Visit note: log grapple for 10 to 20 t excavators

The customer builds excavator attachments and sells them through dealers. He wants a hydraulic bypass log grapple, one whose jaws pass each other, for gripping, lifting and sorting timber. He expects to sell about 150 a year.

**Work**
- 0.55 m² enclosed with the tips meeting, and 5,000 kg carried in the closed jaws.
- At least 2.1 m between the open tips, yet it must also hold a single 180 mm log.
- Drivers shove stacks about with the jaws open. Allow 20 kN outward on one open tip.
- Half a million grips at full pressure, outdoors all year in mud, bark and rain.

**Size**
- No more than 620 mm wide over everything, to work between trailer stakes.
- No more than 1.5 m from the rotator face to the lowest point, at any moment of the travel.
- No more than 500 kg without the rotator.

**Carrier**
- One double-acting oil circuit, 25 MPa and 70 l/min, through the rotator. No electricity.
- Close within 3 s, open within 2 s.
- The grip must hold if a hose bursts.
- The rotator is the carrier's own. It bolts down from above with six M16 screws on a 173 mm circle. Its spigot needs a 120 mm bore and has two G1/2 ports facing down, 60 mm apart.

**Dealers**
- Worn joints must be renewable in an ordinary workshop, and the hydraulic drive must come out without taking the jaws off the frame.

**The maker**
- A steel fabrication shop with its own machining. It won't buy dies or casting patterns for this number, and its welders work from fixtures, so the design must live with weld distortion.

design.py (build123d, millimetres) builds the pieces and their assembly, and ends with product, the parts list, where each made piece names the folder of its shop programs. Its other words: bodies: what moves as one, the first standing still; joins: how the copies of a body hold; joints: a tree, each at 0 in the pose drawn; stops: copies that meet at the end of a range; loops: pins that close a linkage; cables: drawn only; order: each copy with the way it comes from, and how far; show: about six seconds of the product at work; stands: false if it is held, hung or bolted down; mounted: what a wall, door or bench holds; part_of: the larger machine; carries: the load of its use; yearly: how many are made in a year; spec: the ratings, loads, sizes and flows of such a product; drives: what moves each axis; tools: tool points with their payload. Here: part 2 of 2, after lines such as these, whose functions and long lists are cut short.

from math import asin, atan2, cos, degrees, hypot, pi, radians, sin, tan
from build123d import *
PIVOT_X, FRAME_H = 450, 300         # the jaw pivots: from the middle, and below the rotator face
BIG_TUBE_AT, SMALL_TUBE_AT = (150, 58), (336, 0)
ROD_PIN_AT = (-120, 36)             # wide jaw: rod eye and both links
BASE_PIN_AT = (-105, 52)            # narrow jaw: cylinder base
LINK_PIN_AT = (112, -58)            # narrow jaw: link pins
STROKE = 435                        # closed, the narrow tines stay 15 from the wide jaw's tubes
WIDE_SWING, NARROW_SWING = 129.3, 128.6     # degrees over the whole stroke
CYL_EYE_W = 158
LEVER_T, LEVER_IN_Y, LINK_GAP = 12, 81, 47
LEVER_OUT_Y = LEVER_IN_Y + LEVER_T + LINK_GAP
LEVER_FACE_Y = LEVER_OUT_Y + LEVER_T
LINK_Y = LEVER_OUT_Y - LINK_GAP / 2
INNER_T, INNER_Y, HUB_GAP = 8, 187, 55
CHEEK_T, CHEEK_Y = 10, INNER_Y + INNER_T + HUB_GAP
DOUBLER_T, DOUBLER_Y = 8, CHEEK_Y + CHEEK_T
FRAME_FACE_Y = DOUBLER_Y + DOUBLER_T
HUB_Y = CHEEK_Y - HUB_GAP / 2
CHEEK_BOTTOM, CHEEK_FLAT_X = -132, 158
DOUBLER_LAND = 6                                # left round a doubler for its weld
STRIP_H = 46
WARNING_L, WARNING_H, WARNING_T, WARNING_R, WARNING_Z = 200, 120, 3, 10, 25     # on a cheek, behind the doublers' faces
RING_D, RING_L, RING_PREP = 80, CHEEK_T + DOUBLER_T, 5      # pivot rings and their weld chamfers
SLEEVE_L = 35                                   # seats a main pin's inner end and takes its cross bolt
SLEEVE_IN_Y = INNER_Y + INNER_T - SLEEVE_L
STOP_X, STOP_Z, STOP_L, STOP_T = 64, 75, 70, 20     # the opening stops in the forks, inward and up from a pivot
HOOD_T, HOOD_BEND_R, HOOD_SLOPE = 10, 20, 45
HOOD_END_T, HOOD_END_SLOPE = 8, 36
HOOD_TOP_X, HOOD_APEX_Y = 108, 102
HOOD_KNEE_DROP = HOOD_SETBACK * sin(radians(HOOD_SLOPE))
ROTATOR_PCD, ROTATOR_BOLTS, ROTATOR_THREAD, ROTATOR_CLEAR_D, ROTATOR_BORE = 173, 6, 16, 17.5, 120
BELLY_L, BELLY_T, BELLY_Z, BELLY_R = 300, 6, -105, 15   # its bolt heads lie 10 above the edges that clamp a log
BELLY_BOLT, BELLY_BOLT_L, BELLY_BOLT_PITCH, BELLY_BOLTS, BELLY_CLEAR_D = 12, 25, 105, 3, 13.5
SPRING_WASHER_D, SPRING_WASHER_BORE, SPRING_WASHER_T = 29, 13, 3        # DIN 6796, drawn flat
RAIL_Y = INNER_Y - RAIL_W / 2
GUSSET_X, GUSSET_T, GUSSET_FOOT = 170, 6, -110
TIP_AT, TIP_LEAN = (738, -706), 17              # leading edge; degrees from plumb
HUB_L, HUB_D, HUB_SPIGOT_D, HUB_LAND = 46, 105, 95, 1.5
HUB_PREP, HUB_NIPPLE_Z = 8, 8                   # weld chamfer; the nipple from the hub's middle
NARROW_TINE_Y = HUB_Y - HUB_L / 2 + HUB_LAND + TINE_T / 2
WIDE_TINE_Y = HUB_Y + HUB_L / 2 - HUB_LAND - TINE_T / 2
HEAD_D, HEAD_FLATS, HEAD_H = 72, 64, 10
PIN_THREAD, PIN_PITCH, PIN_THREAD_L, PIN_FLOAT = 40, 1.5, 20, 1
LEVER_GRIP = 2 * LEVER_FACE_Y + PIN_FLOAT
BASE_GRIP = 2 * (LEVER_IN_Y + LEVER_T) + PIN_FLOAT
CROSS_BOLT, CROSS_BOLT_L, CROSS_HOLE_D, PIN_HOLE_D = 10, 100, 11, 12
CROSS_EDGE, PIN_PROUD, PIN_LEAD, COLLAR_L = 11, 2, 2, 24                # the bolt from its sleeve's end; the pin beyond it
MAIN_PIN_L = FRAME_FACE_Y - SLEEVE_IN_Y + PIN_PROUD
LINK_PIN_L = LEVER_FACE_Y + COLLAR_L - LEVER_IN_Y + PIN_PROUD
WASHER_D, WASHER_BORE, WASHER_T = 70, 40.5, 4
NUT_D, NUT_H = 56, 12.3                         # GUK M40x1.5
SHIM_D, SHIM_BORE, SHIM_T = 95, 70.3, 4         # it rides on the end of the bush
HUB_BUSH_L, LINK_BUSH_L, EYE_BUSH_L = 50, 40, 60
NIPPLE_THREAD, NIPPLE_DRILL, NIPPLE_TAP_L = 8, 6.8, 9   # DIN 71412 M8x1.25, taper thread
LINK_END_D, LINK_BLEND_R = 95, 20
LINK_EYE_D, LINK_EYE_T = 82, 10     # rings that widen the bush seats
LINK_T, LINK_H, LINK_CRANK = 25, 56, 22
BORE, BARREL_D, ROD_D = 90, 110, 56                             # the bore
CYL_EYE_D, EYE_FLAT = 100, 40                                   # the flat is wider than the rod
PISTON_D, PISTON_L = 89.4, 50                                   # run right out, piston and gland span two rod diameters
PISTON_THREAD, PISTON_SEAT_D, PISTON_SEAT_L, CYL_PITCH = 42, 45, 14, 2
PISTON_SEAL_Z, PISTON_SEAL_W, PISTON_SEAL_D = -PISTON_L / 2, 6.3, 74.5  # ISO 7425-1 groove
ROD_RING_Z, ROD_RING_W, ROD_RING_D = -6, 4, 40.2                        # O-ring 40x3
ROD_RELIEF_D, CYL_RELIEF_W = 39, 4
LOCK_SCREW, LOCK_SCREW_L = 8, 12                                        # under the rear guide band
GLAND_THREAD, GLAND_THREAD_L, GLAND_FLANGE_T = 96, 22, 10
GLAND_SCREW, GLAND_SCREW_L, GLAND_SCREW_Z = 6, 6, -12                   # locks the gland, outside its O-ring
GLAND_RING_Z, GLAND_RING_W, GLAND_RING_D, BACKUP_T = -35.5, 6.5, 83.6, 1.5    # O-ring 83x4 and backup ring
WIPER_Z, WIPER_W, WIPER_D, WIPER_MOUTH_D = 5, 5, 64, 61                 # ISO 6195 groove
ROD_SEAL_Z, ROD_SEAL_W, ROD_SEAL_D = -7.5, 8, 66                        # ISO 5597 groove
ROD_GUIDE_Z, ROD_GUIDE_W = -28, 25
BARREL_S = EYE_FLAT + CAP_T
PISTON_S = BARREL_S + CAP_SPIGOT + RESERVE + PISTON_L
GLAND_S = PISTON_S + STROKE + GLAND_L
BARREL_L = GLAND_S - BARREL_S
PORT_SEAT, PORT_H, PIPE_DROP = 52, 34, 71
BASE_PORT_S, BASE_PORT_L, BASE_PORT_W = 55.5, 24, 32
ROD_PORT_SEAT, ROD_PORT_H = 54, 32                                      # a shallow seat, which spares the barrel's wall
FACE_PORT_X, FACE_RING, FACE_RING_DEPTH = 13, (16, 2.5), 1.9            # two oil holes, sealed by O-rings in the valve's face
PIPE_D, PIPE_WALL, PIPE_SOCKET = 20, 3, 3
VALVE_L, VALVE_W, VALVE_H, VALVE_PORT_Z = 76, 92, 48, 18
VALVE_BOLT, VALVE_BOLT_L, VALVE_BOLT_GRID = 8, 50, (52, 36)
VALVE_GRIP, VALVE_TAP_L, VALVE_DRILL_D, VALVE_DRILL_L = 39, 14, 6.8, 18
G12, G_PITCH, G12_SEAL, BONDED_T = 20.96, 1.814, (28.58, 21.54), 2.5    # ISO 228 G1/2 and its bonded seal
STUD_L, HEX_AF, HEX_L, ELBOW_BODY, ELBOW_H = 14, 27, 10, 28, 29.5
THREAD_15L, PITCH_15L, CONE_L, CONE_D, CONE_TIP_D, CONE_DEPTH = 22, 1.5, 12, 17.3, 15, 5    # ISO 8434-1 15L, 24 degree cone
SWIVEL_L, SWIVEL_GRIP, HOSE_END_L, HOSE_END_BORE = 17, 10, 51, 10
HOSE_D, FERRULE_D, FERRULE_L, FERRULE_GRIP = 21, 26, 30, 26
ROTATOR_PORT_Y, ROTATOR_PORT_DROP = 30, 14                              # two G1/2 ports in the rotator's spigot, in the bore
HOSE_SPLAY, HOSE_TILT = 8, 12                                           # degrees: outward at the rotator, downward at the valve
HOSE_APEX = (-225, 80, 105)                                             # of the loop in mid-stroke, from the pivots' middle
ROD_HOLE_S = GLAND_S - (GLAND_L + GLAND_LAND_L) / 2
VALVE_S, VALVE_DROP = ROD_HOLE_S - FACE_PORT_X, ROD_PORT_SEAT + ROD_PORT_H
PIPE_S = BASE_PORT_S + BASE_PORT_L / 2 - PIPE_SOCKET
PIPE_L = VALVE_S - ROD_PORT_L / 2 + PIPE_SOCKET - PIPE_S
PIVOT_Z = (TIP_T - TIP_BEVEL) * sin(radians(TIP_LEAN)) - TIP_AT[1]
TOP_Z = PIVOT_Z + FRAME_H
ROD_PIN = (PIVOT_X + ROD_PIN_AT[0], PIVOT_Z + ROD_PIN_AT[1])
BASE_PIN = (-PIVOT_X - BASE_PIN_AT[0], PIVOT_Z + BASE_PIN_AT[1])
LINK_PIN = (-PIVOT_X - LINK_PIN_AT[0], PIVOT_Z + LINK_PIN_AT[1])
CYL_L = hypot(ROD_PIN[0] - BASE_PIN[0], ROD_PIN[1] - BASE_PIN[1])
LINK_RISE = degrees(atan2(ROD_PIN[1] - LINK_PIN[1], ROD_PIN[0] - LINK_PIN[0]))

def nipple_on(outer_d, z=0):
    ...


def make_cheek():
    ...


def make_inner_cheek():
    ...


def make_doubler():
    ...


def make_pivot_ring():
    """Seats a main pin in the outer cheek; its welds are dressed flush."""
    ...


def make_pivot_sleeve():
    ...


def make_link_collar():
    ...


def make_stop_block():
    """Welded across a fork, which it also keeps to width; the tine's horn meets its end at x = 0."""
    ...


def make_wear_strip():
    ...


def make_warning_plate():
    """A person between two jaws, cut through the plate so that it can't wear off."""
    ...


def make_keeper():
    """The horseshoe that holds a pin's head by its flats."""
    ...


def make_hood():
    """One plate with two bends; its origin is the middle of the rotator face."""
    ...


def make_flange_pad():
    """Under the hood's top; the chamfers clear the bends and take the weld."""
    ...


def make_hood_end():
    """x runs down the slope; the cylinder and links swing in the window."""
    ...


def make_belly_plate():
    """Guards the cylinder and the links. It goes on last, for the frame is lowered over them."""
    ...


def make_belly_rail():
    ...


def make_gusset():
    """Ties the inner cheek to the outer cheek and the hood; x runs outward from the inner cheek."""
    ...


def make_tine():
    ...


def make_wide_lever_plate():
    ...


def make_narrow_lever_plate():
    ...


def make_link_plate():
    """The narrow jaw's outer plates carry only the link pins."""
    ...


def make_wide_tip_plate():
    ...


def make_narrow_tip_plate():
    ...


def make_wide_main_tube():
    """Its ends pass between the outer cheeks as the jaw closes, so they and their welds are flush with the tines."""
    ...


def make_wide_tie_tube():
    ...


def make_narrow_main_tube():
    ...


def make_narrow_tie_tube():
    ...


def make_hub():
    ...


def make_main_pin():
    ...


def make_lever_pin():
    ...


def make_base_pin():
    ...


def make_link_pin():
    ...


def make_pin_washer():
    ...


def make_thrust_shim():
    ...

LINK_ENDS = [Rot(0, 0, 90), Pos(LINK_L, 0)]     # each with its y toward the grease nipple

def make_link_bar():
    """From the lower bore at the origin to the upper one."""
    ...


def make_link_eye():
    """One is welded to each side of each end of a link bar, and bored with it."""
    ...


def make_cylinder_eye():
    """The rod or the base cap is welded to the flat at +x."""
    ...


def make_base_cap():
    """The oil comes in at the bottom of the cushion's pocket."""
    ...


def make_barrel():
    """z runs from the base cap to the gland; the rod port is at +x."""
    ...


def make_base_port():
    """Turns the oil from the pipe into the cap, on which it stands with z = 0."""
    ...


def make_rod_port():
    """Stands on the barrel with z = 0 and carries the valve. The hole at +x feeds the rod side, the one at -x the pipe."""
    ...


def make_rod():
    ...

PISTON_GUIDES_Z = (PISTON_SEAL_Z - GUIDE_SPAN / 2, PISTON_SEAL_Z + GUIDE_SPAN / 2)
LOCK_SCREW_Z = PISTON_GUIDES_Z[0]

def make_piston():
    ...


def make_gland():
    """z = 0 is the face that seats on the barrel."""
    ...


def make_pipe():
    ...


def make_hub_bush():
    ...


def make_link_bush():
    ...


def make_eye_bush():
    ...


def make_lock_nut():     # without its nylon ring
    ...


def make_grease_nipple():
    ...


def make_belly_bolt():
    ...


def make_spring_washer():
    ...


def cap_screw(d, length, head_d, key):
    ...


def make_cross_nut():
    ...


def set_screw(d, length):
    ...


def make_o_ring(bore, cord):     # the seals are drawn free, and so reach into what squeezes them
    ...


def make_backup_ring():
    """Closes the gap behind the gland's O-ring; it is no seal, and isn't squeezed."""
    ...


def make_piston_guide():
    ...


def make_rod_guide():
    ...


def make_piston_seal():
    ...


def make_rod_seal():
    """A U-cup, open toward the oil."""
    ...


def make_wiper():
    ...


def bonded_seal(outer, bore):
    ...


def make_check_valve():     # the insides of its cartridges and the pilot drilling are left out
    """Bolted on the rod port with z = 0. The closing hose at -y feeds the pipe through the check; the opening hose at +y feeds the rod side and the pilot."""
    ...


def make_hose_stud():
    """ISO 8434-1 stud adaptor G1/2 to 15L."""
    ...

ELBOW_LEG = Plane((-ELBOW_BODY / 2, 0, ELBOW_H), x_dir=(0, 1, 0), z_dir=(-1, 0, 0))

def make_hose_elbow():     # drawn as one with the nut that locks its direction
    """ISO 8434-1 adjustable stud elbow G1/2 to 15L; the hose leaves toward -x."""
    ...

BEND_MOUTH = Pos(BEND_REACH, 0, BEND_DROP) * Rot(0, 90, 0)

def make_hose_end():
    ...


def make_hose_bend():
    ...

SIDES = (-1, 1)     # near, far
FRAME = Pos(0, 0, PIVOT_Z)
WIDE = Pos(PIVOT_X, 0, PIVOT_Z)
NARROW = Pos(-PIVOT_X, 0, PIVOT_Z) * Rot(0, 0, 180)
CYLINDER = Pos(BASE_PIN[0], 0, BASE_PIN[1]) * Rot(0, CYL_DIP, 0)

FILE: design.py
LINK = Pos(LINK_PIN[0], 0, LINK_PIN[1]) * Rot(0, -LINK_RISE, 0)


def across(y, at=(0, 0), facing=-1):
    """Stands a plate or ring upright at y, with its z along facing * y."""
    return Pos(at[0], y, at[1]) * Rot(-90 * facing, 0, 0)


def hub_place(side, spigot_out):
    """A hub with its nipple upward and its spigot toward or away from the outer cheek."""
    return across(side * HUB_Y) * Rot(0, 180 * ((side < 0) == spigot_out), 0)


def along(s, drop=0):
    """On the cylinder, with the piece's z along it and its x downward."""
    return CYLINDER * Location(Plane((s, 0, -drop), x_dir=(0, 0, -1), z_dir=(1, 0, 0)))


def under(s, drop):
    """Under the cylinder, with the piece's x along it and its z downward."""
    return CYLINDER * Pos(s, 0, -drop) * Rot(180, 0, 0)


TIP = Location(Plane((TIP_AT[0], 0, TIP_AT[1]), x_dir=(0, 1, 0), z_dir=(cos(radians(TIP_LEAN)), 0, -sin(radians(TIP_LEAN)))))
HOOD_END = Pos(HOOD_TOP_X, 0, TOP_Z - HOOD_KNEE_DROP) * Rot(0, HOOD_END_SLOPE, 0)
LEVERS_Y = [y + LEVER_T / 2 for y in (-LEVER_FACE_Y, -LEVER_IN_Y - LEVER_T, LEVER_IN_Y, LEVER_OUT_Y)]
# The four pivots in the order near right, far right, near left, far left: (jaw, side in the jaw's own frame)
PIVOTS = [(WIDE, -1), (WIDE, 1), (NARROW, 1), (NARROW, -1)]
HUBS = [jaw * hub_place(side, jaw is WIDE) for jaw, side in PIVOTS]
MAIN_PINS = [jaw * across(side * FRAME_FACE_Y, facing=side) for jaw, side in PIVOTS]
LEVER_PIN = WIDE * across(-LEVER_FACE_Y, ROD_PIN_AT)
CYLINDER_PIN = NARROW * across(LEVER_IN_Y + LEVER_T, BASE_PIN_AT, 1)
LINK_PINS = [NARROW * across(-side * LEVER_IN_Y, LINK_PIN_AT, side) * Rot(0, 0, 90 * side) for side in SIDES]
PIN_HEADS = [*MAIN_PINS, LEVER_PIN, CYLINDER_PIN, *LINK_PINS]
PIN_SHOULDERS = [head * Pos(0, 0, -grip) * Rot(180, 0, 0) for head, grip in ((LEVER_PIN, LEVER_GRIP), (CYLINDER_PIN, BASE_GRIP))]
PIVOT_SLEEVES = [head * Pos(0, 0, PIN_PROUD + SLEEVE_L / 2 - MAIN_PIN_L) * Rot(180, 0, 0) for head in MAIN_PINS]
LINK_COLLARS = [head * Pos(0, 0, PIN_PROUD + COLLAR_L / 2 - LINK_PIN_L) * Rot(180, 0, 0) for head in LINK_PINS]
# The cross bolts go in from above at the pivots, and from the jaw's tip end at the link pins
CROSS_BOLTS = [*[jaw * Pos(0, side * (SLEEVE_IN_Y + CROSS_EDGE), RING_D / 2) for jaw, side in PIVOTS],
               *[NARROW * Pos(LINK_PIN_AT[0] + RING_D / 2, -side * (LEVER_FACE_Y + COLLAR_L - CROSS_EDGE), LINK_PIN_AT[1]) * Rot(0, 90, 0) for side in SIDES]]
LINK_BORES = [LINK * across(side * LINK_Y) * end for side in SIDES for end in LINK_ENDS]
CYL_EYES = [CYLINDER * across(0), CYLINDER * across(0, (CYL_L, 0)) * Rot(0, 180, 0)]
VALVE = under(VALVE_S, VALVE_DROP)
ELBOWS = [CYLINDER * across(side * (VALVE_W / 2 + BONDED_T), (VALVE_S, -VALVE_DROP - VALVE_PORT_Z), side) * Rot(0, 0, -side * HOSE_TILT) for side in SIDES]
HOSE_ENDS = [elbow * Location(ELBOW_LEG) * Pos(0, 0, CONE_L - SWIVEL_GRIP) for elbow in ELBOWS]
HOSE_STUDS = [Pos(0, side * ROTATOR_PORT_Y, TOP_Z - ROTATOR_PORT_DROP) * Rot(0, 180, 0) for side in SIDES]
HOSE_BENDS = [stud * Pos(0, 0, HEX_L + CONE_L - SWIVEL_GRIP) * Rot(0, 0, side * HOSE_SPLAY) for stud, side in zip(HOSE_STUDS, SIDES)]
BELLY_HOLES = [FRAME * Pos(0, 0, BELLY_Z - BELLY_T) * place * Rot(180, 0, 0) for place in GridLocations(BELLY_BOLT_PITCH, 2 * RAIL_Y, BELLY_BOLTS, 2)]

if __name__ == "__main__":
    cheek, inner_cheek, doubler, strip, keeper, gusset, hood_end = make_cheek(), make_inner_cheek(), make_doubler(), make_wear_strip(), make_keeper(), make_gusset(), make_hood_end()
    tine, wide_lever, narrow_lever, link_plate, hub = make_tine(), make_wide_lever_plate(), make_narrow_lever_plate(), make_link_plate(), make_hub()
    pivot_ring, main_pin, link_pin, washer, nut, shim = make_pivot_ring(), make_main_pin(), make_link_pin(), make_pin_washer(), make_lock_nut(), make_thrust_shim()
    link_bar, link_eye, cylinder_eye, nipple = make_link_bar(), make_link_eye(), make_cylinder_eye(), make_grease_nipple()
    hub_bush, link_bush, eye_bush, piston_guide = make_hub_bush(), make_link_bush(), make_eye_bush(), make_piston_guide()
    port_seal, face_ring, elbow = bonded_seal(*G12_SEAL), make_o_ring(*FACE_RING), make_hose_elbow()
    straight_end, hose_bend, hose_stud = make_hose_end(), make_hose_bend(), make_hose_stud()
    rail, belly_bolt, spring_washer, stop_block = make_belly_rail(), make_belly_bolt(), make_spring_washer(), make_stop_block()
    pivot_sleeve, link_collar, cross_nut, warning_plate = make_pivot_sleeve(), make_link_collar(), make_cross_nut(), make_warning_plate()
    cross_bolt, valve_bolt = cap_screw(CROSS_BOLT, CROSS_BOLT_L, 16, 8), cap_screw(VALVE_BOLT, VALVE_BOLT_L, 13, 6)
    assembly = Compound(children=[
        *[FRAME * across(side * (CHEEK_Y + CHEEK_T / 2)) * cheek for side in SIDES],  # Cheek
        *[FRAME * across(side * (INNER_Y + INNER_T / 2)) * inner_cheek for side in SIDES],  # Inner cheek
        *[jaw * across(side * (DOUBLER_Y + DOUBLER_T / 2)) * doubler for jaw, side in PIVOTS],  # Doubler
        *[jaw * across(side * (CHEEK_Y + RING_L / 2)) * pivot_ring for jaw, side in PIVOTS],  # Pivot ring
        *[place * pivot_sleeve for place in PIVOT_SLEEVES],  # Pivot sleeve
        *[jaw * Pos(-STOP_X, side * HUB_Y, STOP_Z) * stop_block for jaw, side in PIVOTS],  # Stop block
        *[FRAME * across(side * (DOUBLER_Y + DOUBLER_T / 2), (0, CHEEK_BOTTOM + DOUBLER_LAND + STRIP_H / 2)) * strip for side in SIDES],  # Wear strip
        *[FRAME * across(side * (DOUBLER_Y + WARNING_T / 2), (0, WARNING_Z)) * warning_plate for side in SIDES],  # Warning plate
        *[FRAME * Pos(x, side * (INNER_Y + INNER_T), 0) * Rot(0, 0, 90 * side) * across(0) * gusset for side in SIDES for x in (GUSSET_X, -GUSSET_X)],  # Gusset
        *[FRAME * Pos(0, side * RAIL_Y, BELLY_Z) * rail for side in SIDES],  # Belly rail
        FRAME * Pos(0, 0, BELLY_Z) * make_belly_plate(),  # Belly plate-1
        *[place * Pos(0, 0, SPRING_WASHER_T / 2) * spring_washer for place in BELLY_HOLES],  # Spring washer
        *[place * Pos(0, 0, SPRING_WASHER_T) * belly_bolt for place in BELLY_HOLES],  # Belly bolt
        Pos(0, 0, TOP_Z) * make_hood(),  # Hood-1
        Pos(0, 0, TOP_Z - HOOD_T) * make_flange_pad(),  # Flange pad-1
        *[Rot(0, 0, turn) * HOOD_END * hood_end for turn in (0, 180)],  # Hood end
        *[place * keeper for place in PIN_HEADS],  # Keeper
        *[jaw * across(side * (WIDE_TINE_Y if jaw is WIDE else NARROW_TINE_Y)) * tine for jaw, side in PIVOTS],  # Tine
        *[WIDE * across(y) * wide_lever for y in LEVERS_Y],  # Wide lever plate
        WIDE * across(0, BIG_TUBE_AT) * make_wide_main_tube(),  # Wide main tube-1
        WIDE * across(0, SMALL_TUBE_AT) * make_wide_tie_tube(),  # Wide tie tube-1
        WIDE * TIP * make_wide_tip_plate(),  # Wide tip plate-1
        *[NARROW * across(-side * (LEVER_IN_Y + LEVER_T / 2)) * narrow_lever for side in SIDES],  # Narrow lever plate
        *[NARROW * across(-side * (LEVER_OUT_Y + LEVER_T / 2)) * link_plate for side in SIDES],  # Link plate
        *[place * link_collar for place in LINK_COLLARS],  # Link collar
        NARROW * across(0, BIG_TUBE_AT) * make_narrow_main_tube(),  # Narrow main tube-1
        NARROW * across(0, SMALL_TUBE_AT) * make_narrow_tie_tube(),  # Narrow tie tube-1
        NARROW * TIP * make_narrow_tip_plate(),  # Narrow tip plate-1
        *[place * hub for place in HUBS],  # Hub
        *[place * hub_bush for place in HUBS],  # Hub bush
        *[jaw * across(side * (HUB_Y + face * (HUB_L + SHIM_T) / 2)) * shim for jaw, side in PIVOTS for face in SIDES],  # Thrust shim
        *[place * main_pin for place in MAIN_PINS],  # Main pin
        LEVER_PIN * make_lever_pin(),  # Lever pin-1
        CYLINDER_PIN * make_base_pin(),  # Base pin-1
        *[place * link_pin for place in LINK_PINS],  # Link pin
        *[place * Pos(0, 0, WASHER_T / 2) * washer for place in PIN_SHOULDERS],  # Pin washer
        *[place * Pos(0, 0, WASHER_T) * nut for place in PIN_SHOULDERS],  # Lock nut
        *[place * cross_bolt for place in CROSS_BOLTS],  # Cross bolt
        *[place * Pos(0, 0, -RING_D) * Rot(180, 0, 0) * cross_nut for place in CROSS_BOLTS],  # Cross nut
        *[LINK * across(side * LINK_Y) * link_bar for side in SIDES],  # Link bar
        *[place * Pos(0, 0, face * (LINK_T + LINK_EYE_T) / 2) * link_eye for place in LINK_BORES for face in SIDES],  # Link eye
        *[place * link_bush for place in LINK_BORES],  # Link bush
        *[place * cylinder_eye for place in CYL_EYES],  # Cylinder eye
        *[CYLINDER * across(side * (CYL_EYE_W - EYE_BUSH_L) / 2, (s, 0)) * eye_bush for s in (0, CYL_L) for side in SIDES],  # Eye bush
        *[place * nipple_on(d, z) * nipple for places, d, z in ((HUBS, HUB_D, HUB_NIPPLE_Z), (LINK_BORES, LINK_END_D, 0), (CYL_EYES, CYL_EYE_D, 0)) for place in places],  # Grease nipple
        along(EYE_FLAT) * make_base_cap(),  # Base cap-1
        along(BARREL_S) * make_barrel(),  # Barrel-1
        under(BASE_PORT_S, PORT_SEAT) * make_base_port(),  # Base port-1
        under(VALVE_S, ROD_PORT_SEAT) * make_rod_port(),  # Rod port-1
        along(PIPE_S + PIPE_L / 2, PIPE_DROP) * make_pipe(),  # Pipe-1
        along(PISTON_S) * make_rod(),  # Rod-1
        along(PISTON_S) * make_piston(),  # Piston-1
        along(GLAND_S) * make_gland(),  # Gland-1
        along(PISTON_S + PISTON_SEAL_Z) * make_piston_seal(),  # Piston seal-1
        *[along(PISTON_S + z) * piston_guide for z in PISTON_GUIDES_Z],  # Piston guide ring
        along(PISTON_S + ROD_RING_Z) * make_o_ring(40, 3),  # Piston O-ring-1
        under(PISTON_S + LOCK_SCREW_Z, PISTON_THREAD / 2 + LOCK_SCREW_L) * set_screw(LOCK_SCREW, LOCK_SCREW_L),  # Set screw-1
        under(GLAND_S + GLAND_SCREW_Z, GLAND_THREAD / 2 + GLAND_SCREW_L) * set_screw(GLAND_SCREW, GLAND_SCREW_L),  # Gland screw-1
        along(GLAND_S + GLAND_RING_Z - BACKUP_T / 2) * make_o_ring(83, 4),  # Gland O-ring-1
        along(GLAND_S + GLAND_RING_Z + (GLAND_RING_W - BACKUP_T) / 2) * make_backup_ring(),  # Backup ring-1
        along(GLAND_S + ROD_GUIDE_Z) * make_rod_guide(),  # Rod guide ring-1
        along(GLAND_S + ROD_SEAL_Z) * make_rod_seal(),  # Rod seal-1
        along(GLAND_S + WIPER_Z) * make_wiper(),  # Wiper-1
        VALVE * make_check_valve(),  # Check valve-1
        *[VALVE * Pos(side * FACE_PORT_X, 0, FACE_RING_DEPTH / 2) * face_ring for side in SIDES],  # Valve seal
        *[VALVE * place * Pos(0, 0, VALVE_GRIP) * valve_bolt for place in GridLocations(*VALVE_BOLT_GRID, 2, 2)],  # Valve bolt
        *[place * Pos(0, 0, -BONDED_T / 2) * port_seal for place in ELBOWS],  # Stud seal
        *[place * elbow for place in ELBOWS],  # Hose elbow
        *[place * straight_end for place in HOSE_ENDS],  # Hose end
        *[place * hose_bend for place in HOSE_BENDS],  # Hose bend
        *[place * hose_stud for place in HOSE_STUDS],  # Hose stud
    ])


# ================================================================ product
S355, WEAR_PLATE, CR_MO = "structural steel S355", "wear steel 450 HB", "alloy steel 42CrMo4"
GREY, BARREL_GREY, YELLOW, ZINC = "#64646e paint", "#93a3b8 paint", "#f2c200 paint", "zinc steel"
PRESSURE, RELIEF, FLOW = 25, 35, 70                     # MPa working and at the shock relief, l/min
PISTON_AREA = pi * BORE ** 2 / 4
PUSH, JAW_TORQUE, RATED_LOAD = round(PRESSURE * PISTON_AREA, -3), 13e6, 5000     # N, N mm, kg
OPEN_TIP_FORCE = 20000                                  # N on one open jaw, which stalls the cylinder
X, Y, Z = Vector(1, 0, 0), Vector(0, 1, 0), Vector(0, 0, 1)
OUT, UP = Plane(CYLINDER).x_dir, Plane(CYLINDER).z_dir     # along the cylinder, and away from its ports


def some(name, *numbers):
    return [f"{name}-{n}" for n in numbers]


def made(name, material, finish=GREY, **more):
    return {name: {"folder": name.lower().replace(" ", "_"), "material": material, "finish": finish, **more}}


def bought(name, sold_as, material, finish, **more):
    return {name: {"bought": sold_as, "material": material, "finish": finish, **more}}


def thread(male, d, pitch, start, end):
    start, end = ([0, 0, at] if isinstance(at, (int, float)) else list(at) for at in (start, end))
    return {"male": male, "d": d, "pitch": pitch, "from": start, "to": end}


def joined(how, one, *others):
    return [[one, other, how] for other in others]


def put(copies, way=None, travel=None, **more):
    step = {"put": [copies] if isinstance(copies, str) else copies, **more}
    return {**step, "from": list(way), "travel": travel} if way else step


def route(*moves):
    return [list(move) for move in moves]


def group(name, *steps):
    return {"group": name, "steps": list(steps)}


def pin_line(at):
    return {"at": [at[0], 0, at[1]], "axis": [0, 1, 0]}


def on_cylinder(s, y, z):
    return list((CYLINDER * Pos(s, y, z)).position)


def hose(bend, end, side):
    """From the rotator's end, round the loop beside the barrel, to the valve's."""
    top, foot = Plane(bend * BEND_MOUTH), Plane(end * Pos(0, 0, HOSE_END_L))
    x, y, z = HOSE_APEX
    return [*[["frame", list(top.origin - top.z_dir * depth), list(top.z_dir)] for depth in (FERRULE_GRIP, 0)],
            ["frame", [x, side * y, PIVOT_Z + z], [0, 0, -1]],
            *[["barrel", list(foot.origin - foot.z_dir * depth), list(-foot.z_dir)] for depth in (0, FERRULE_GRIP)]]


def jaw_steps(jaw, plates, tines):
    """Welds a jaw in a fixture whose spacers set the plates on the tubes, from the middle outward; then its bushes, nipples and shims."""
    near, far = tines
    hub_way = 1 if jaw == "Wide" else -1
    levers = [put(plates[1]), put(f"{jaw} main tube-1", Y, 500), put(f"{jaw} tie tube-1", Y, 500),
              put(plates[2], Y, 200), put(plates[3], Y, 150), put(plates[0], -Y, 150)]
    if jaw == "Wide":
        levers.append(put("Keeper-5", -Y, 30))
    else:
        # The tines cover the link pins' axis, so these levers are a weldment of their own, whose pin bores are finished first.
        # Fixture and boring jig then set the hubs from those bores
        levers = [group("narrow levers", *levers, put("Keeper-6", -Y, 30), put("Keeper-7", Y, 30), put("Keeper-8", -Y, 30),
                        put("Link collar-1", -Y, 30), put("Link collar-2", Y, 30)), put("@narrow levers")]
    return [
        *[group(f"tine {n}", put(f"Tine-{n}"), put(f"Hub-{n}", Y * -side * hub_way, 60)) for n, side in zip(tines, SIDES)],
        *levers,
        put(f"@tine {near}", -Y, 80), put(f"@tine {far}", Y, 80),
        put(f"{jaw} tip plate-1", -Z - X * hub_way * tan(radians(TIP_LEAN)), 250),
        put(f"Hub bush-{near}", -Y, 70), put(f"Hub bush-{far}", Y, 70), put(some("Grease nipple", *tines), Z, 40),
        put(some("Thrust shim", 2 * near, 2 * far - 1), -Y, 20), put(some("Thrust shim", 2 * near - 1, 2 * far), Y, 20)]


def link_steps(n):
    return [put(f"Link bar-{n}"), put(some("Link eye", 4 * n - 3, 4 * n - 1), Y, 30), put(some("Link eye", 4 * n - 2, 4 * n), -Y, 30),
            put(some("Link bush", 2 * n - 1, 2 * n), Y, 60), put(f"Grease nipple-{2 * n + 3}", -Plane(LINK).x_dir, 30), put(f"Grease nipple-{2 * n + 4}", Plane(LINK).z_dir, 30)]


WIDE_PLATES, NARROW_PLATES = some("Wide lever plate", 1, 2, 3, 4), ["Link plate-1", *some("Narrow lever plate", 1, 2), "Link plate-2"]
WIDE_JAW = [*some("Tine", 1, 2), *some("Hub", 1, 2), *some("Hub bush", 1, 2), *some("Grease nipple", 1, 2), *WIDE_PLATES,
            "Wide main tube-1", "Wide tie tube-1", "Wide tip plate-1", "Keeper-5", *some("Thrust shim", 1, 2, 3, 4)]
NARROW_JAW = [*some("Tine", 3, 4), *some("Hub", 3, 4), *some("Hub bush", 3, 4), *some("Grease nipple", 3, 4), *NARROW_PLATES,
              "Narrow main tube-1", "Narrow tie tube-1", "Narrow tip plate-1", *some("Keeper", 6, 7, 8), *some("Link collar", 1, 2), *some("Thrust shim", 5, 6, 7, 8)]
LINKS = [[f"Link bar-{n}", *some("Link eye", *range(4 * n - 3, 4 * n + 1)), *some("Link bush", 2 * n - 1, 2 * n), *some("Grease nipple", 2 * n + 3, 2 * n + 4)] for n in (1, 2)]
ROD = ["Rod-1", "Cylinder eye-2", *some("Eye bush", 3, 4), "Grease nipple-10", "Piston-1", "Piston seal-1", *some("Piston guide ring", 1, 2), "Piston O-ring-1", "Set screw-1"]
BARREL = ["Barrel-1", "Base cap-1", "Base port-1", "Rod port-1", "Cylinder eye-1", *some("Eye bush", 1, 2), "Grease nipple-9",
          "Gland-1", "Gland screw-1", "Gland O-ring-1", "Backup ring-1", "Rod guide ring-1", "Rod seal-1", "Wiper-1", "Check valve-1", "Pipe-1",
          *some("Valve bolt", 1, 2, 3, 4), *some("Valve seal", 1, 2), *some("Stud seal", 1, 2), *some("Hose elbow", 1, 2), *some("Hose end", 1, 2)]

product = {
    "name": "Hydraulic bypass log grapple, 0.55 m2",
    "yearly": 150,
    "part_of": "excavator with a rotator",
    "stands": False,
    "mounted": ["Hood-1"],
    "pieces": {
        **made("Cheek", S355), **made("Inner cheek", S355), **made("Doubler", S355), **made("Wear strip", S355), **made("Warning plate", S355, YELLOW), **made("Gusset", S355),
        **made("Belly rail", S355), **made("Belly plate", WEAR_PLATE), **made("Hood", S355), **made("Flange pad", S355), **made("Hood end", S355), **made("Keeper", S355),
        **made("Pivot ring", S355), **made("Pivot sleeve", S355), **made("Link collar", S355), **made("Stop block", WEAR_PLATE),
        **made("Tine", WEAR_PLATE), **made("Wide tip plate", WEAR_PLATE), **made("Narrow tip plate", WEAR_PLATE),
        **made("Wide lever plate", WEAR_PLATE), **made("Narrow lever plate", WEAR_PLATE), **made("Link plate", WEAR_PLATE), **made("Hub", S355),
        **made("Wide main tube", S355), **made("Wide tie tube", S355), **made("Narrow main tube", S355), **made("Narrow tie tube", S355),
        **made("Main pin", CR_MO, GREY), **made("Lever pin", CR_MO, GREY), **made("Base pin", CR_MO, GREY), **made("Link pin", CR_MO, GREY),
        **made("Pin washer", S355, ZINC), **made("Thrust shim", "spring steel", "blackened steel"),
        **made("Link bar", S355), **made("Link eye", S355), **made("Cylinder eye", S355),
        **made("Base cap", S355, BARREL_GREY), **made("Base port", S355, BARREL_GREY), **made("Rod port", S355, BARREL_GREY),
        **made("Barrel", S355, BARREL_GREY, threads=[
            thread(False, GLAND_THREAD, CYL_PITCH, BARREL_L, BARREL_L - GLAND_THREAD_L),
            thread(False, GLAND_SCREW, 1, (BARREL_D / 2, 0, BARREL_L + GLAND_SCREW_Z), (GLAND_THREAD / 2, 0, BARREL_L + GLAND_SCREW_Z))]),
        **made("Gland", "ductile iron", BARREL_GREY, threads=[thread(True, GLAND_THREAD, CYL_PITCH, 1 - GLAND_THREAD_L, -CYL_RELIEF_W)]),
        **made("Rod", "steel C45", "chrome", threads=[thread(True, PISTON_THREAD, CYL_PITCH, -PISTON_L, 1 - PISTON_SEAT_L - CYL_RELIEF_W)]),
        **made("Piston", "steel C45", "steel", threads=[thread(False, PISTON_THREAD, CYL_PITCH, -PISTON_SEAT_L, -PISTON_L)]),
        **made("Pipe", S355, BARREL_GREY),
        **bought("Hub bush", "bronze bush 60x70x50 to ISO 4379 tolerances, grease groove", "phosphor bronze", "bronze"),
        **bought("Link bush", "bronze bush ISO 4379 50x60x40, grease groove", "phosphor bronze", "bronze"),
        **bought("Eye bush", "bronze bush ISO 4379 50x60x60", "phosphor bronze", "bronze"),
        **bought("Lock nut", "self-locking slotted nut GUK M40x1.5", "steel", ZINC, threads=[thread(False, PIN_THREAD, PIN_PITCH, 0, NUT_H)]),
        **bought("Grease nipple", "grease nipple DIN 71412 A M8x1.25", "steel", ZINC, threads=[thread(True, NIPPLE_THREAD, 1.25, 0, -5.5)]),
        "Belly bolt": {"bought": "ISO4017 M12x25"},
        **bought("Spring washer", "conical spring washer DIN 6796 M12", "spring steel", ZINC),
        "Cross bolt": {"bought": "ISO4762 M10x100", "finish": ZINC},
        "Cross nut": {"bought": "ISO7040 M10"},
        "Valve bolt": {"bought": "ISO4762 M8x50", "finish": ZINC},
        "Valve seal": {"bought": "ORING 16x2.5", "material": "rubber NBR"},
        "Set screw": {"bought": "ISO4026 M8x12"},
        "Gland screw": {"bought": "ISO4026 M6x6"},
        "Piston O-ring": {"bought": "ORING 40x3", "material": "rubber NBR"},
        "Gland O-ring": {"bought": "ORING 83x4", "material": "rubber NBR"},
        **bought("Backup ring", "spiral backup ring ISO 3601-4 for O-ring 83x4, PTFE", "PTFE", "white plastic", flexible=True),
        **bought("Piston seal", "piston seal ISO 7425-1 90x74.5x6.3, polyurethane, 400 bar", "TPU", "blue rubber"),
        **bought("Rod seal", "rod seal U-cup ISO 5597 56x66x8, polyurethane, 400 bar", "TPU", "blue rubber"),
        **bought("Wiper", "rod wiper ISO 6195 56x64x5, NBR", "rubber NBR", "black rubber"),
        **bought("Piston guide ring", "guide band 15x1.5, bronze-filled PTFE, cut to length", "PTFE", "brown plastic", flexible=True),
        **bought("Rod guide ring", "guide band 25x1.5, bronze-filled PTFE, cut to length", "PTFE", "brown plastic", flexible=True),
        **bought("Check valve", "pilot-operated check valve with vented shock relief, set to 350 bar whatever the back pressure, flange-mounted, ports G1/2, 420 bar 150 l/min", "steel", ZINC,
                 threads=[thread(False, G12, G_PITCH, *[(0, side * (VALVE_W / 2 - depth), VALVE_PORT_Z) for depth in (0, STUD_L + 3)]) for side in SIDES]),
        **bought("Stud seal", "bonded seal G1/2", "steel", ZINC),
        **bought("Hose elbow", "adjustable stud elbow ISO 8434-1 15L G1/2, 315 bar", "steel", ZINC,
                 threads=[thread(True, G12, G_PITCH, 0, -STUD_L), thread(True, THREAD_15L, PITCH_15L, ELBOW_LEG.origin, ELBOW_LEG.origin - X * CONE_L)]),
        **bought("Hose end", "crimped hose end DN12 with swivel nut DKOL 15L", "steel", ZINC, threads=[thread(False, THREAD_15L, PITCH_15L, 0, SWIVEL_GRIP)]),
        **bought("Hose bend", "crimped 90 degree hose end DN12 with swivel nut DKOL 15L", "steel", ZINC, threads=[thread(False, THREAD_15L, PITCH_15L, 0, SWIVEL_GRIP)]),
        # It is screwed into a port of the rotator
        **bought("Hose stud", "screw-in stud adaptor ISO 8434-1 15L G1/2 with captive seal, 315 bar", "steel", ZINC, hosted=True,
                 threads=[thread(True, G12, G_PITCH, 0, -STUD_L), thread(True, THREAD_15L, PITCH_15L, HEX_L, HEX_L + CONE_L)]),
    },
    "bodies": {
        "frame": ["Hood-1"],
        "wide jaw": [*WIDE_JAW, "Lever pin-1", "Pin washer-1", "Lock nut-1"],
        "narrow jaw": [*NARROW_JAW, "Base pin-1", "Pin washer-2", "Lock nut-2", *some("Link pin", 1, 2), *some("Cross bolt", 5, 6), *some("Cross nut", 5, 6)],
        "barrel": BARREL, "rod": ROD, "near link": LINKS[0], "far link": LINKS[1],
    },

    # The rod is friction-welded to its eye over its whole section, and the flash is turned off. All other welds are MAG.
    # The barrel's seam is welded through the whole wall onto the cap's spigot; the cap takes a leg of 10 all round its eye's flat.
    # The main tubes take legs of 10 inside and 4 outside the tines, the stop blocks legs of 8 above and below.
    # The wide main tube's outer welds lie in its chamfers, and are dressed flush.
    # So are the welds that fill the chamfers of the pivot rings and hubs; a hub's shoulder takes a leg of 8.
    # The rod port's bevels are filled from the edges of its foot, and its ends take legs of 6.
    "joins": [
        *[join for n in (1, 2) for join in joined("weld", f"Inner cheek-{n}", f"Belly rail-{n}", *some("Gusset", 2 * n - 1, 2 * n))],
        *[join for n in (1, 2) for join in joined("weld", f"Cheek-{n}", *some("Gusset", 2 * n - 1, 2 * n), *some("Doubler", n, n + 2), f"Wear strip-{n}", f"Warning plate-{n}")],
        *[join for n in (1, 2, 3, 4) for join in joined("weld", f"Doubler-{n}", f"Keeper-{n}", f"Pivot ring-{n}")],
        *[join for n in (1, 2) for join in joined("weld", f"Cheek-{n}", *some("Pivot ring", n, n + 2))],
        *[join for n in (1, 2) for join in joined("weld", f"Inner cheek-{n}", *some("Pivot sleeve", n, n + 2))],
        *[join for n in (1, 2) for plate in ("Cheek", "Inner cheek") for join in joined("weld", f"{plate}-{n}", *some("Stop block", n, n + 2))],
        *joined("weld", "Hood-1", "Flange pad-1", *some("Cheek", 1, 2), *some("Hood end", 1, 2), *some("Gusset", 1, 2, 3, 4)),
        *[join for n in (1, 2) for join in joined("weld", f"Hood end-{n}", *some("Cheek", 1, 2), *some("Inner cheek", 1, 2))],
        *[join for name in ("Wide main tube-1", "Wide tie tube-1") for join in joined("weld", name, *WIDE_PLATES, *some("Tine", 1, 2))],
        *[join for name in ("Narrow main tube-1", "Narrow tie tube-1") for join in joined("weld", name, *NARROW_PLATES, *some("Tine", 3, 4))],
        *joined("weld", "Wide tip plate-1", *some("Tine", 1, 2)), *joined("weld", "Narrow tip plate-1", *some("Tine", 3, 4)),
        *[[f"Tine-{n}", f"Hub-{n}", "weld"] for n in (1, 2, 3, 4)],
        ["Wide lever plate-1", "Keeper-5", "weld"], *joined("weld", "Narrow lever plate-1", *some("Keeper", 6, 7)), ["Narrow lever plate-2", "Keeper-8", "weld"],
        *[[f"Link plate-{n}", f"Link collar-{n}", "weld"] for n in (1, 2)],
        *joined("weld", "Link bar-1", *some("Link eye", 1, 2, 3, 4)), *joined("weld", "Link bar-2", *some("Link eye", 5, 6, 7, 8)),
        *joined("weld", "Barrel-1", "Base cap-1", "Rod port-1"), *joined("weld", "Base cap-1", "Cylinder eye-1", "Base port-1"),
        *joined("weld", "Pipe-1", "Base port-1", "Rod port-1"), ["Rod-1", "Cylinder eye-2", "weld"],
        *[[f"Hub-{n}", f"Hub bush-{n}", "press"] for n in (1, 2, 3, 4)],
        *[join for n in (1, 2, 3, 4) for join in joined("press", f"Link bush-{n}", f"Link bar-{(n + 1) // 2}", *some("Link eye", 2 * n - 1, 2 * n))],
        *joined("press", "Cylinder eye-1", *some("Eye bush", 1, 2)), *joined("press", "Cylinder eye-2", *some("Eye bush", 3, 4)),
    ],
    "joints": [
        {"name": "narrow jaw", "type": "hinge", "on": "frame", "moves": "narrow jaw", "at": [-PIVOT_X, 0, PIVOT_Z], "axis": [0, -1, 0], "range": [0, NARROW_SWING]},
        {"name": "wide jaw", "type": "hinge", "on": "frame", "moves": "wide jaw", **pin_line((PIVOT_X, PIVOT_Z)), "range": [0, WIDE_SWING]},
        {"name": "cylinder base", "type": "hinge", "on": "narrow jaw", "moves": "barrel", **pin_line(BASE_PIN)},
        {"name": "stroke", "type": "slide", "on": "barrel", "moves": "rod", "at": on_cylinder(GLAND_S, 0, 0), "axis": list(OUT), "range": [0, STROKE]},
        *[{"name": link, "type": "hinge", "on": "wide jaw", "moves": link, "at": [ROD_PIN[0], side * LINK_Y, ROD_PIN[1]], "axis": [0, 1, 0]}
          for link, side in zip(("near link", "far link"), SIDES)],
    ],
    "loops": [
        {"between": ["rod", "wide jaw"], **pin_line(ROD_PIN)},
        *[{"between": [link, "narrow jaw"], "at": [LINK_PIN[0], side * LINK_Y, LINK_PIN[1]], "axis": [0, 1, 0]} for link, side in zip(("near link", "far link"), SIDES)],
    ],
    # Open, all four horns stand on their stop blocks, which take the carrier's push; the piston doesn't bottom
    "stops": [*[{"joint": joint, "at": 0, "between": [f"Tine-{n}", f"Stop block-{n}"]} for joint, n in (("wide jaw", 1), ("stroke", 2), ("narrow jaw", 3))],
              {"joint": "stroke", "at": STROKE, "between": ["Piston-1", "Gland-1"]}],
    # The force and speed are those of closing; it opens with 97 kN at 300 mm/s. The check valve brakes the grip only
    "drives": [{"joint": "stroke", "by": ["Barrel-1", "Rod-1"], "rated": PUSH, "peak": PUSH, "speed": round(FLOW * 1e6 / 60 / PISTON_AREA), "brake": True}],
    # The tool point is the middle of the belly plate's underside, on the rotator's axis: the bundle hangs plumb under it.
    "tools": [{"on": "Belly plate-1", "at": [0, 0, PIVOT_Z + BELLY_Z - BELLY_T], "payload_kg": RATED_LOAD}],
    "carries": [{"on": some("Hub", 1, 2, 3, 4), "newtons": round(9.81 * RATED_LOAD, -3)}],
    # Supply: one double-acting oil circuit of the carrier, 25 MPa and 70 l/min, through the rotator's shaft. Nothing is electric.
    #   Closing: rotator > far hose > check valve > welded pipe > base port > cushion pocket > piston side.
    #   Opening: rotator > near hose > valve block, where it pilots the check open > rod port > rod side; 114 l/min return through the check.
    #   Stop and brake: when the carrier's valve centres or a hose bursts, the check valve locks the piston side.
    #   Overload: above 35 MPa (223 kN) the shock relief lets the piston side off into the closing hose and the carrier's port relief.
    #   The shock relief's spring chamber is vented to the air, so the pressure in that hose doesn't add to its setting.
    #   The open jaws are held up by the carrier's centred valve, and its relief valve limits the pressure.
    # Hoses: DN12, two wire braids, ISO 11237 R19 (28 MPa, least bend radius 90), 610 long between the ferrules.
    "cables": [{"d": HOSE_D, "finish": "black rubber", "through": hose(*ends)} for ends in zip(HOSE_BENDS, HOSE_ENDS, SIDES)],
    # Each weldment is bored and painted before any bush, seal or fitting goes in
    "order": [
        *[group(f"side {n}", put(f"Inner cheek-{n}"), put(some("Pivot sleeve", n, n + 2), Y * -side, 40), put(f"Belly rail-{n}", Y * -side, 50),
                put(some("Gusset", 2 * n - 1, 2 * n), Y * side, 80), put(some("Stop block", n, n + 2), Y * side, 80),
                put(f"Cheek-{n}", Y * side, 50), put(some("Doubler", n, n + 2), Y * side, 30),
                put(some("Pivot ring", n, n + 2), Y * side, 30), put(f"Wear strip-{n}", Y * side, 30), put(f"Warning plate-{n}", Y * side, 30), put(some("Keeper", n, n + 2), Y * side, 30))
          for n, side in zip((1, 2), SIDES)],
        group("frame", put("Hood-1"), put("Flange pad-1", -Z, 200),
              put("@side 1", -Z, 100), put("@side 2", -Z, 100), put("Hood end-1", X + Z, 100), put("Hood end-2", Z - X, 100)),
        group("wide jaw", *jaw_steps("Wide", WIDE_PLATES, (1, 2))),
        *[group(f"link {n}", *link_steps(n)) for n in (1, 2)],
        group("gland", put("Gland-1"), put("Rod guide ring-1", in_place="wound"), put("Rod seal-1", OUT, 40), put("Wiper-1", OUT, 30),
              put("Backup ring-1", in_place="wound"), put("Gland O-ring-1", -OUT, 40)),
        group("piston", put("Piston-1"), put("Piston seal-1", OUT, 40), put("Piston guide ring-2", in_place="wound")),
        group("rod", put("Rod-1"), put("Cylinder eye-2", OUT, 60), put("Eye bush-3", -Y, 80), put("Eye bush-4", Y, 80), put("Grease nipple-10", UP, 30),
              put("@gland", -OUT, 600), put("Piston O-ring-1", -OUT, 70), put("@piston", -OUT, 80), put("Set screw-1", -UP, 40), put("Piston guide ring-1", in_place="wound")),
        group("pipe", put("Pipe-1"), put("Base port-1", -OUT, 20)),
        group("valve", put("Check valve-1"), put(some("Valve seal", 1, 2), UP, 20),
              *[put(f"{name}-{n}", Y * side, 40) for n, side in zip((1, 2), SIDES) for name in ("Stud seal", "Hose elbow")]),
        # The gland's thread is cut once the rod port is welded on. The pipe is stuck into that port, and swung until the base port lies on its seat
        group("cylinder", put("Barrel-1"), put("Rod port-1", -UP, 40), put("Base cap-1", -OUT, 40), put("Cylinder eye-1", -OUT, 60),
              put("@pipe", -OUT, 20, turn={"at": on_cylinder(PIPE_S + PIPE_L, 0, -PIPE_DROP - PIPE_D / 2), "axis": [0, -1, 0], "angle": 1}),
              put("Eye bush-1", -Y, 80), put("Eye bush-2", Y, 80), put("Grease nipple-9", UP, 30), put("@rod", OUT, 620), put("Gland screw-1", -UP, 20),
              put("@valve", -UP, 60), put(some("Valve bolt", 1, 2, 3, 4), -UP, 60)),
        group("narrow jaw", *jaw_steps("Narrow", NARROW_PLATES, (3, 4))),
        put("@narrow jaw"), put("@cylinder", X, 200), put("Base pin-1", -Y, 350), put("Pin washer-2", Y, 180), put("Lock nut-2", Y, 180),
        *[step for n, side in zip((1, 2), SIDES) for step in (put(f"@link {n}", -Z, 200), put(f"Link pin-{n}", path=route(Y * -side * 105, Z * -200)))],
        put(some("Cross bolt", 5, 6), -X, 300), put(some("Cross nut", 5, 6), X, 60),
        put("@wide jaw", X, 200), put("Lever pin-1", -Y, 480), put("Pin washer-1", Y, 150), put("Lock nut-1", Y, 150),
        put("@frame", Z, 500), put(some("Main pin", 1, 3), -Y, 130), put(some("Main pin", 2, 4), Y, 130),
        put(some("Cross bolt", 1, 2, 3, 4), Z, 130), put(some("Cross nut", 1, 2, 3, 4), -Z, 130),
        *[step for n, side in zip((1, 2), SIDES) for step in (
            put(f"Hose bend-{n}", path=route(X * 32 - Y * side * 14, Z * 150)),
            put(f"Hose end-{n}", path=route(Plane(HOSE_ENDS[n - 1]).z_dir * 14, Z * -400)))],
        put(some("Hose stud", 1, 2), Z, 40),
        put("Belly plate-1", -Z, 100), put(some("Spring washer", 1, 2, 3, 4, 5, 6), -Z, 20), put(some("Belly bolt", 1, 2, 3, 4, 5, 6), -Z, 40),
    ],
    "show": [{"move": {"stroke": STROKE / 2}, "seconds": 1.2}, {"move": {"stroke": STROKE}, "seconds": 1.2},
             {"move": {"stroke": STROKE}, "seconds": 0.8}, {"move": {"stroke": 0}, "seconds": 1.5}, {"move": {"stroke": 0}, "seconds": 0.5}],
    "spec": {
        "grams": 440000,
        "mates": [["Flange pad-1", f"PCD {ROTATOR_PCD}"]],
        "size": [None, 2 * (FRAME_FACE_Y + HEAD_H), None],
        "loads": [{"in": "Barrel-1", "bar": 10 * RELIEF},
                  *[{"on": plate, "newtons": OPEN_TIP_FORCE, "way": [way, 0, 0]} for plate, way in (("Wide tip plate-1", 1), ("Narrow tip plate-1", -1))]],
        "work": [{"drive": "stroke", "by": "fluid", "out": "narrow jaw", "travel": NARROW_SWING, "newtons": JAW_TORQUE, "rated": PUSH}],
        "flows": [{"of": "oil", "bar": 10 * PRESSURE, "bore": 8, "in": list(elbow.position), "out": on_cylinder(s, 0, -drop)}
                  for elbow, (s, drop) in zip(ELBOWS, ((ROD_HOLE_S, BORE / 2 - 5), (BASE_PORT_S, 0)))],
    },
}
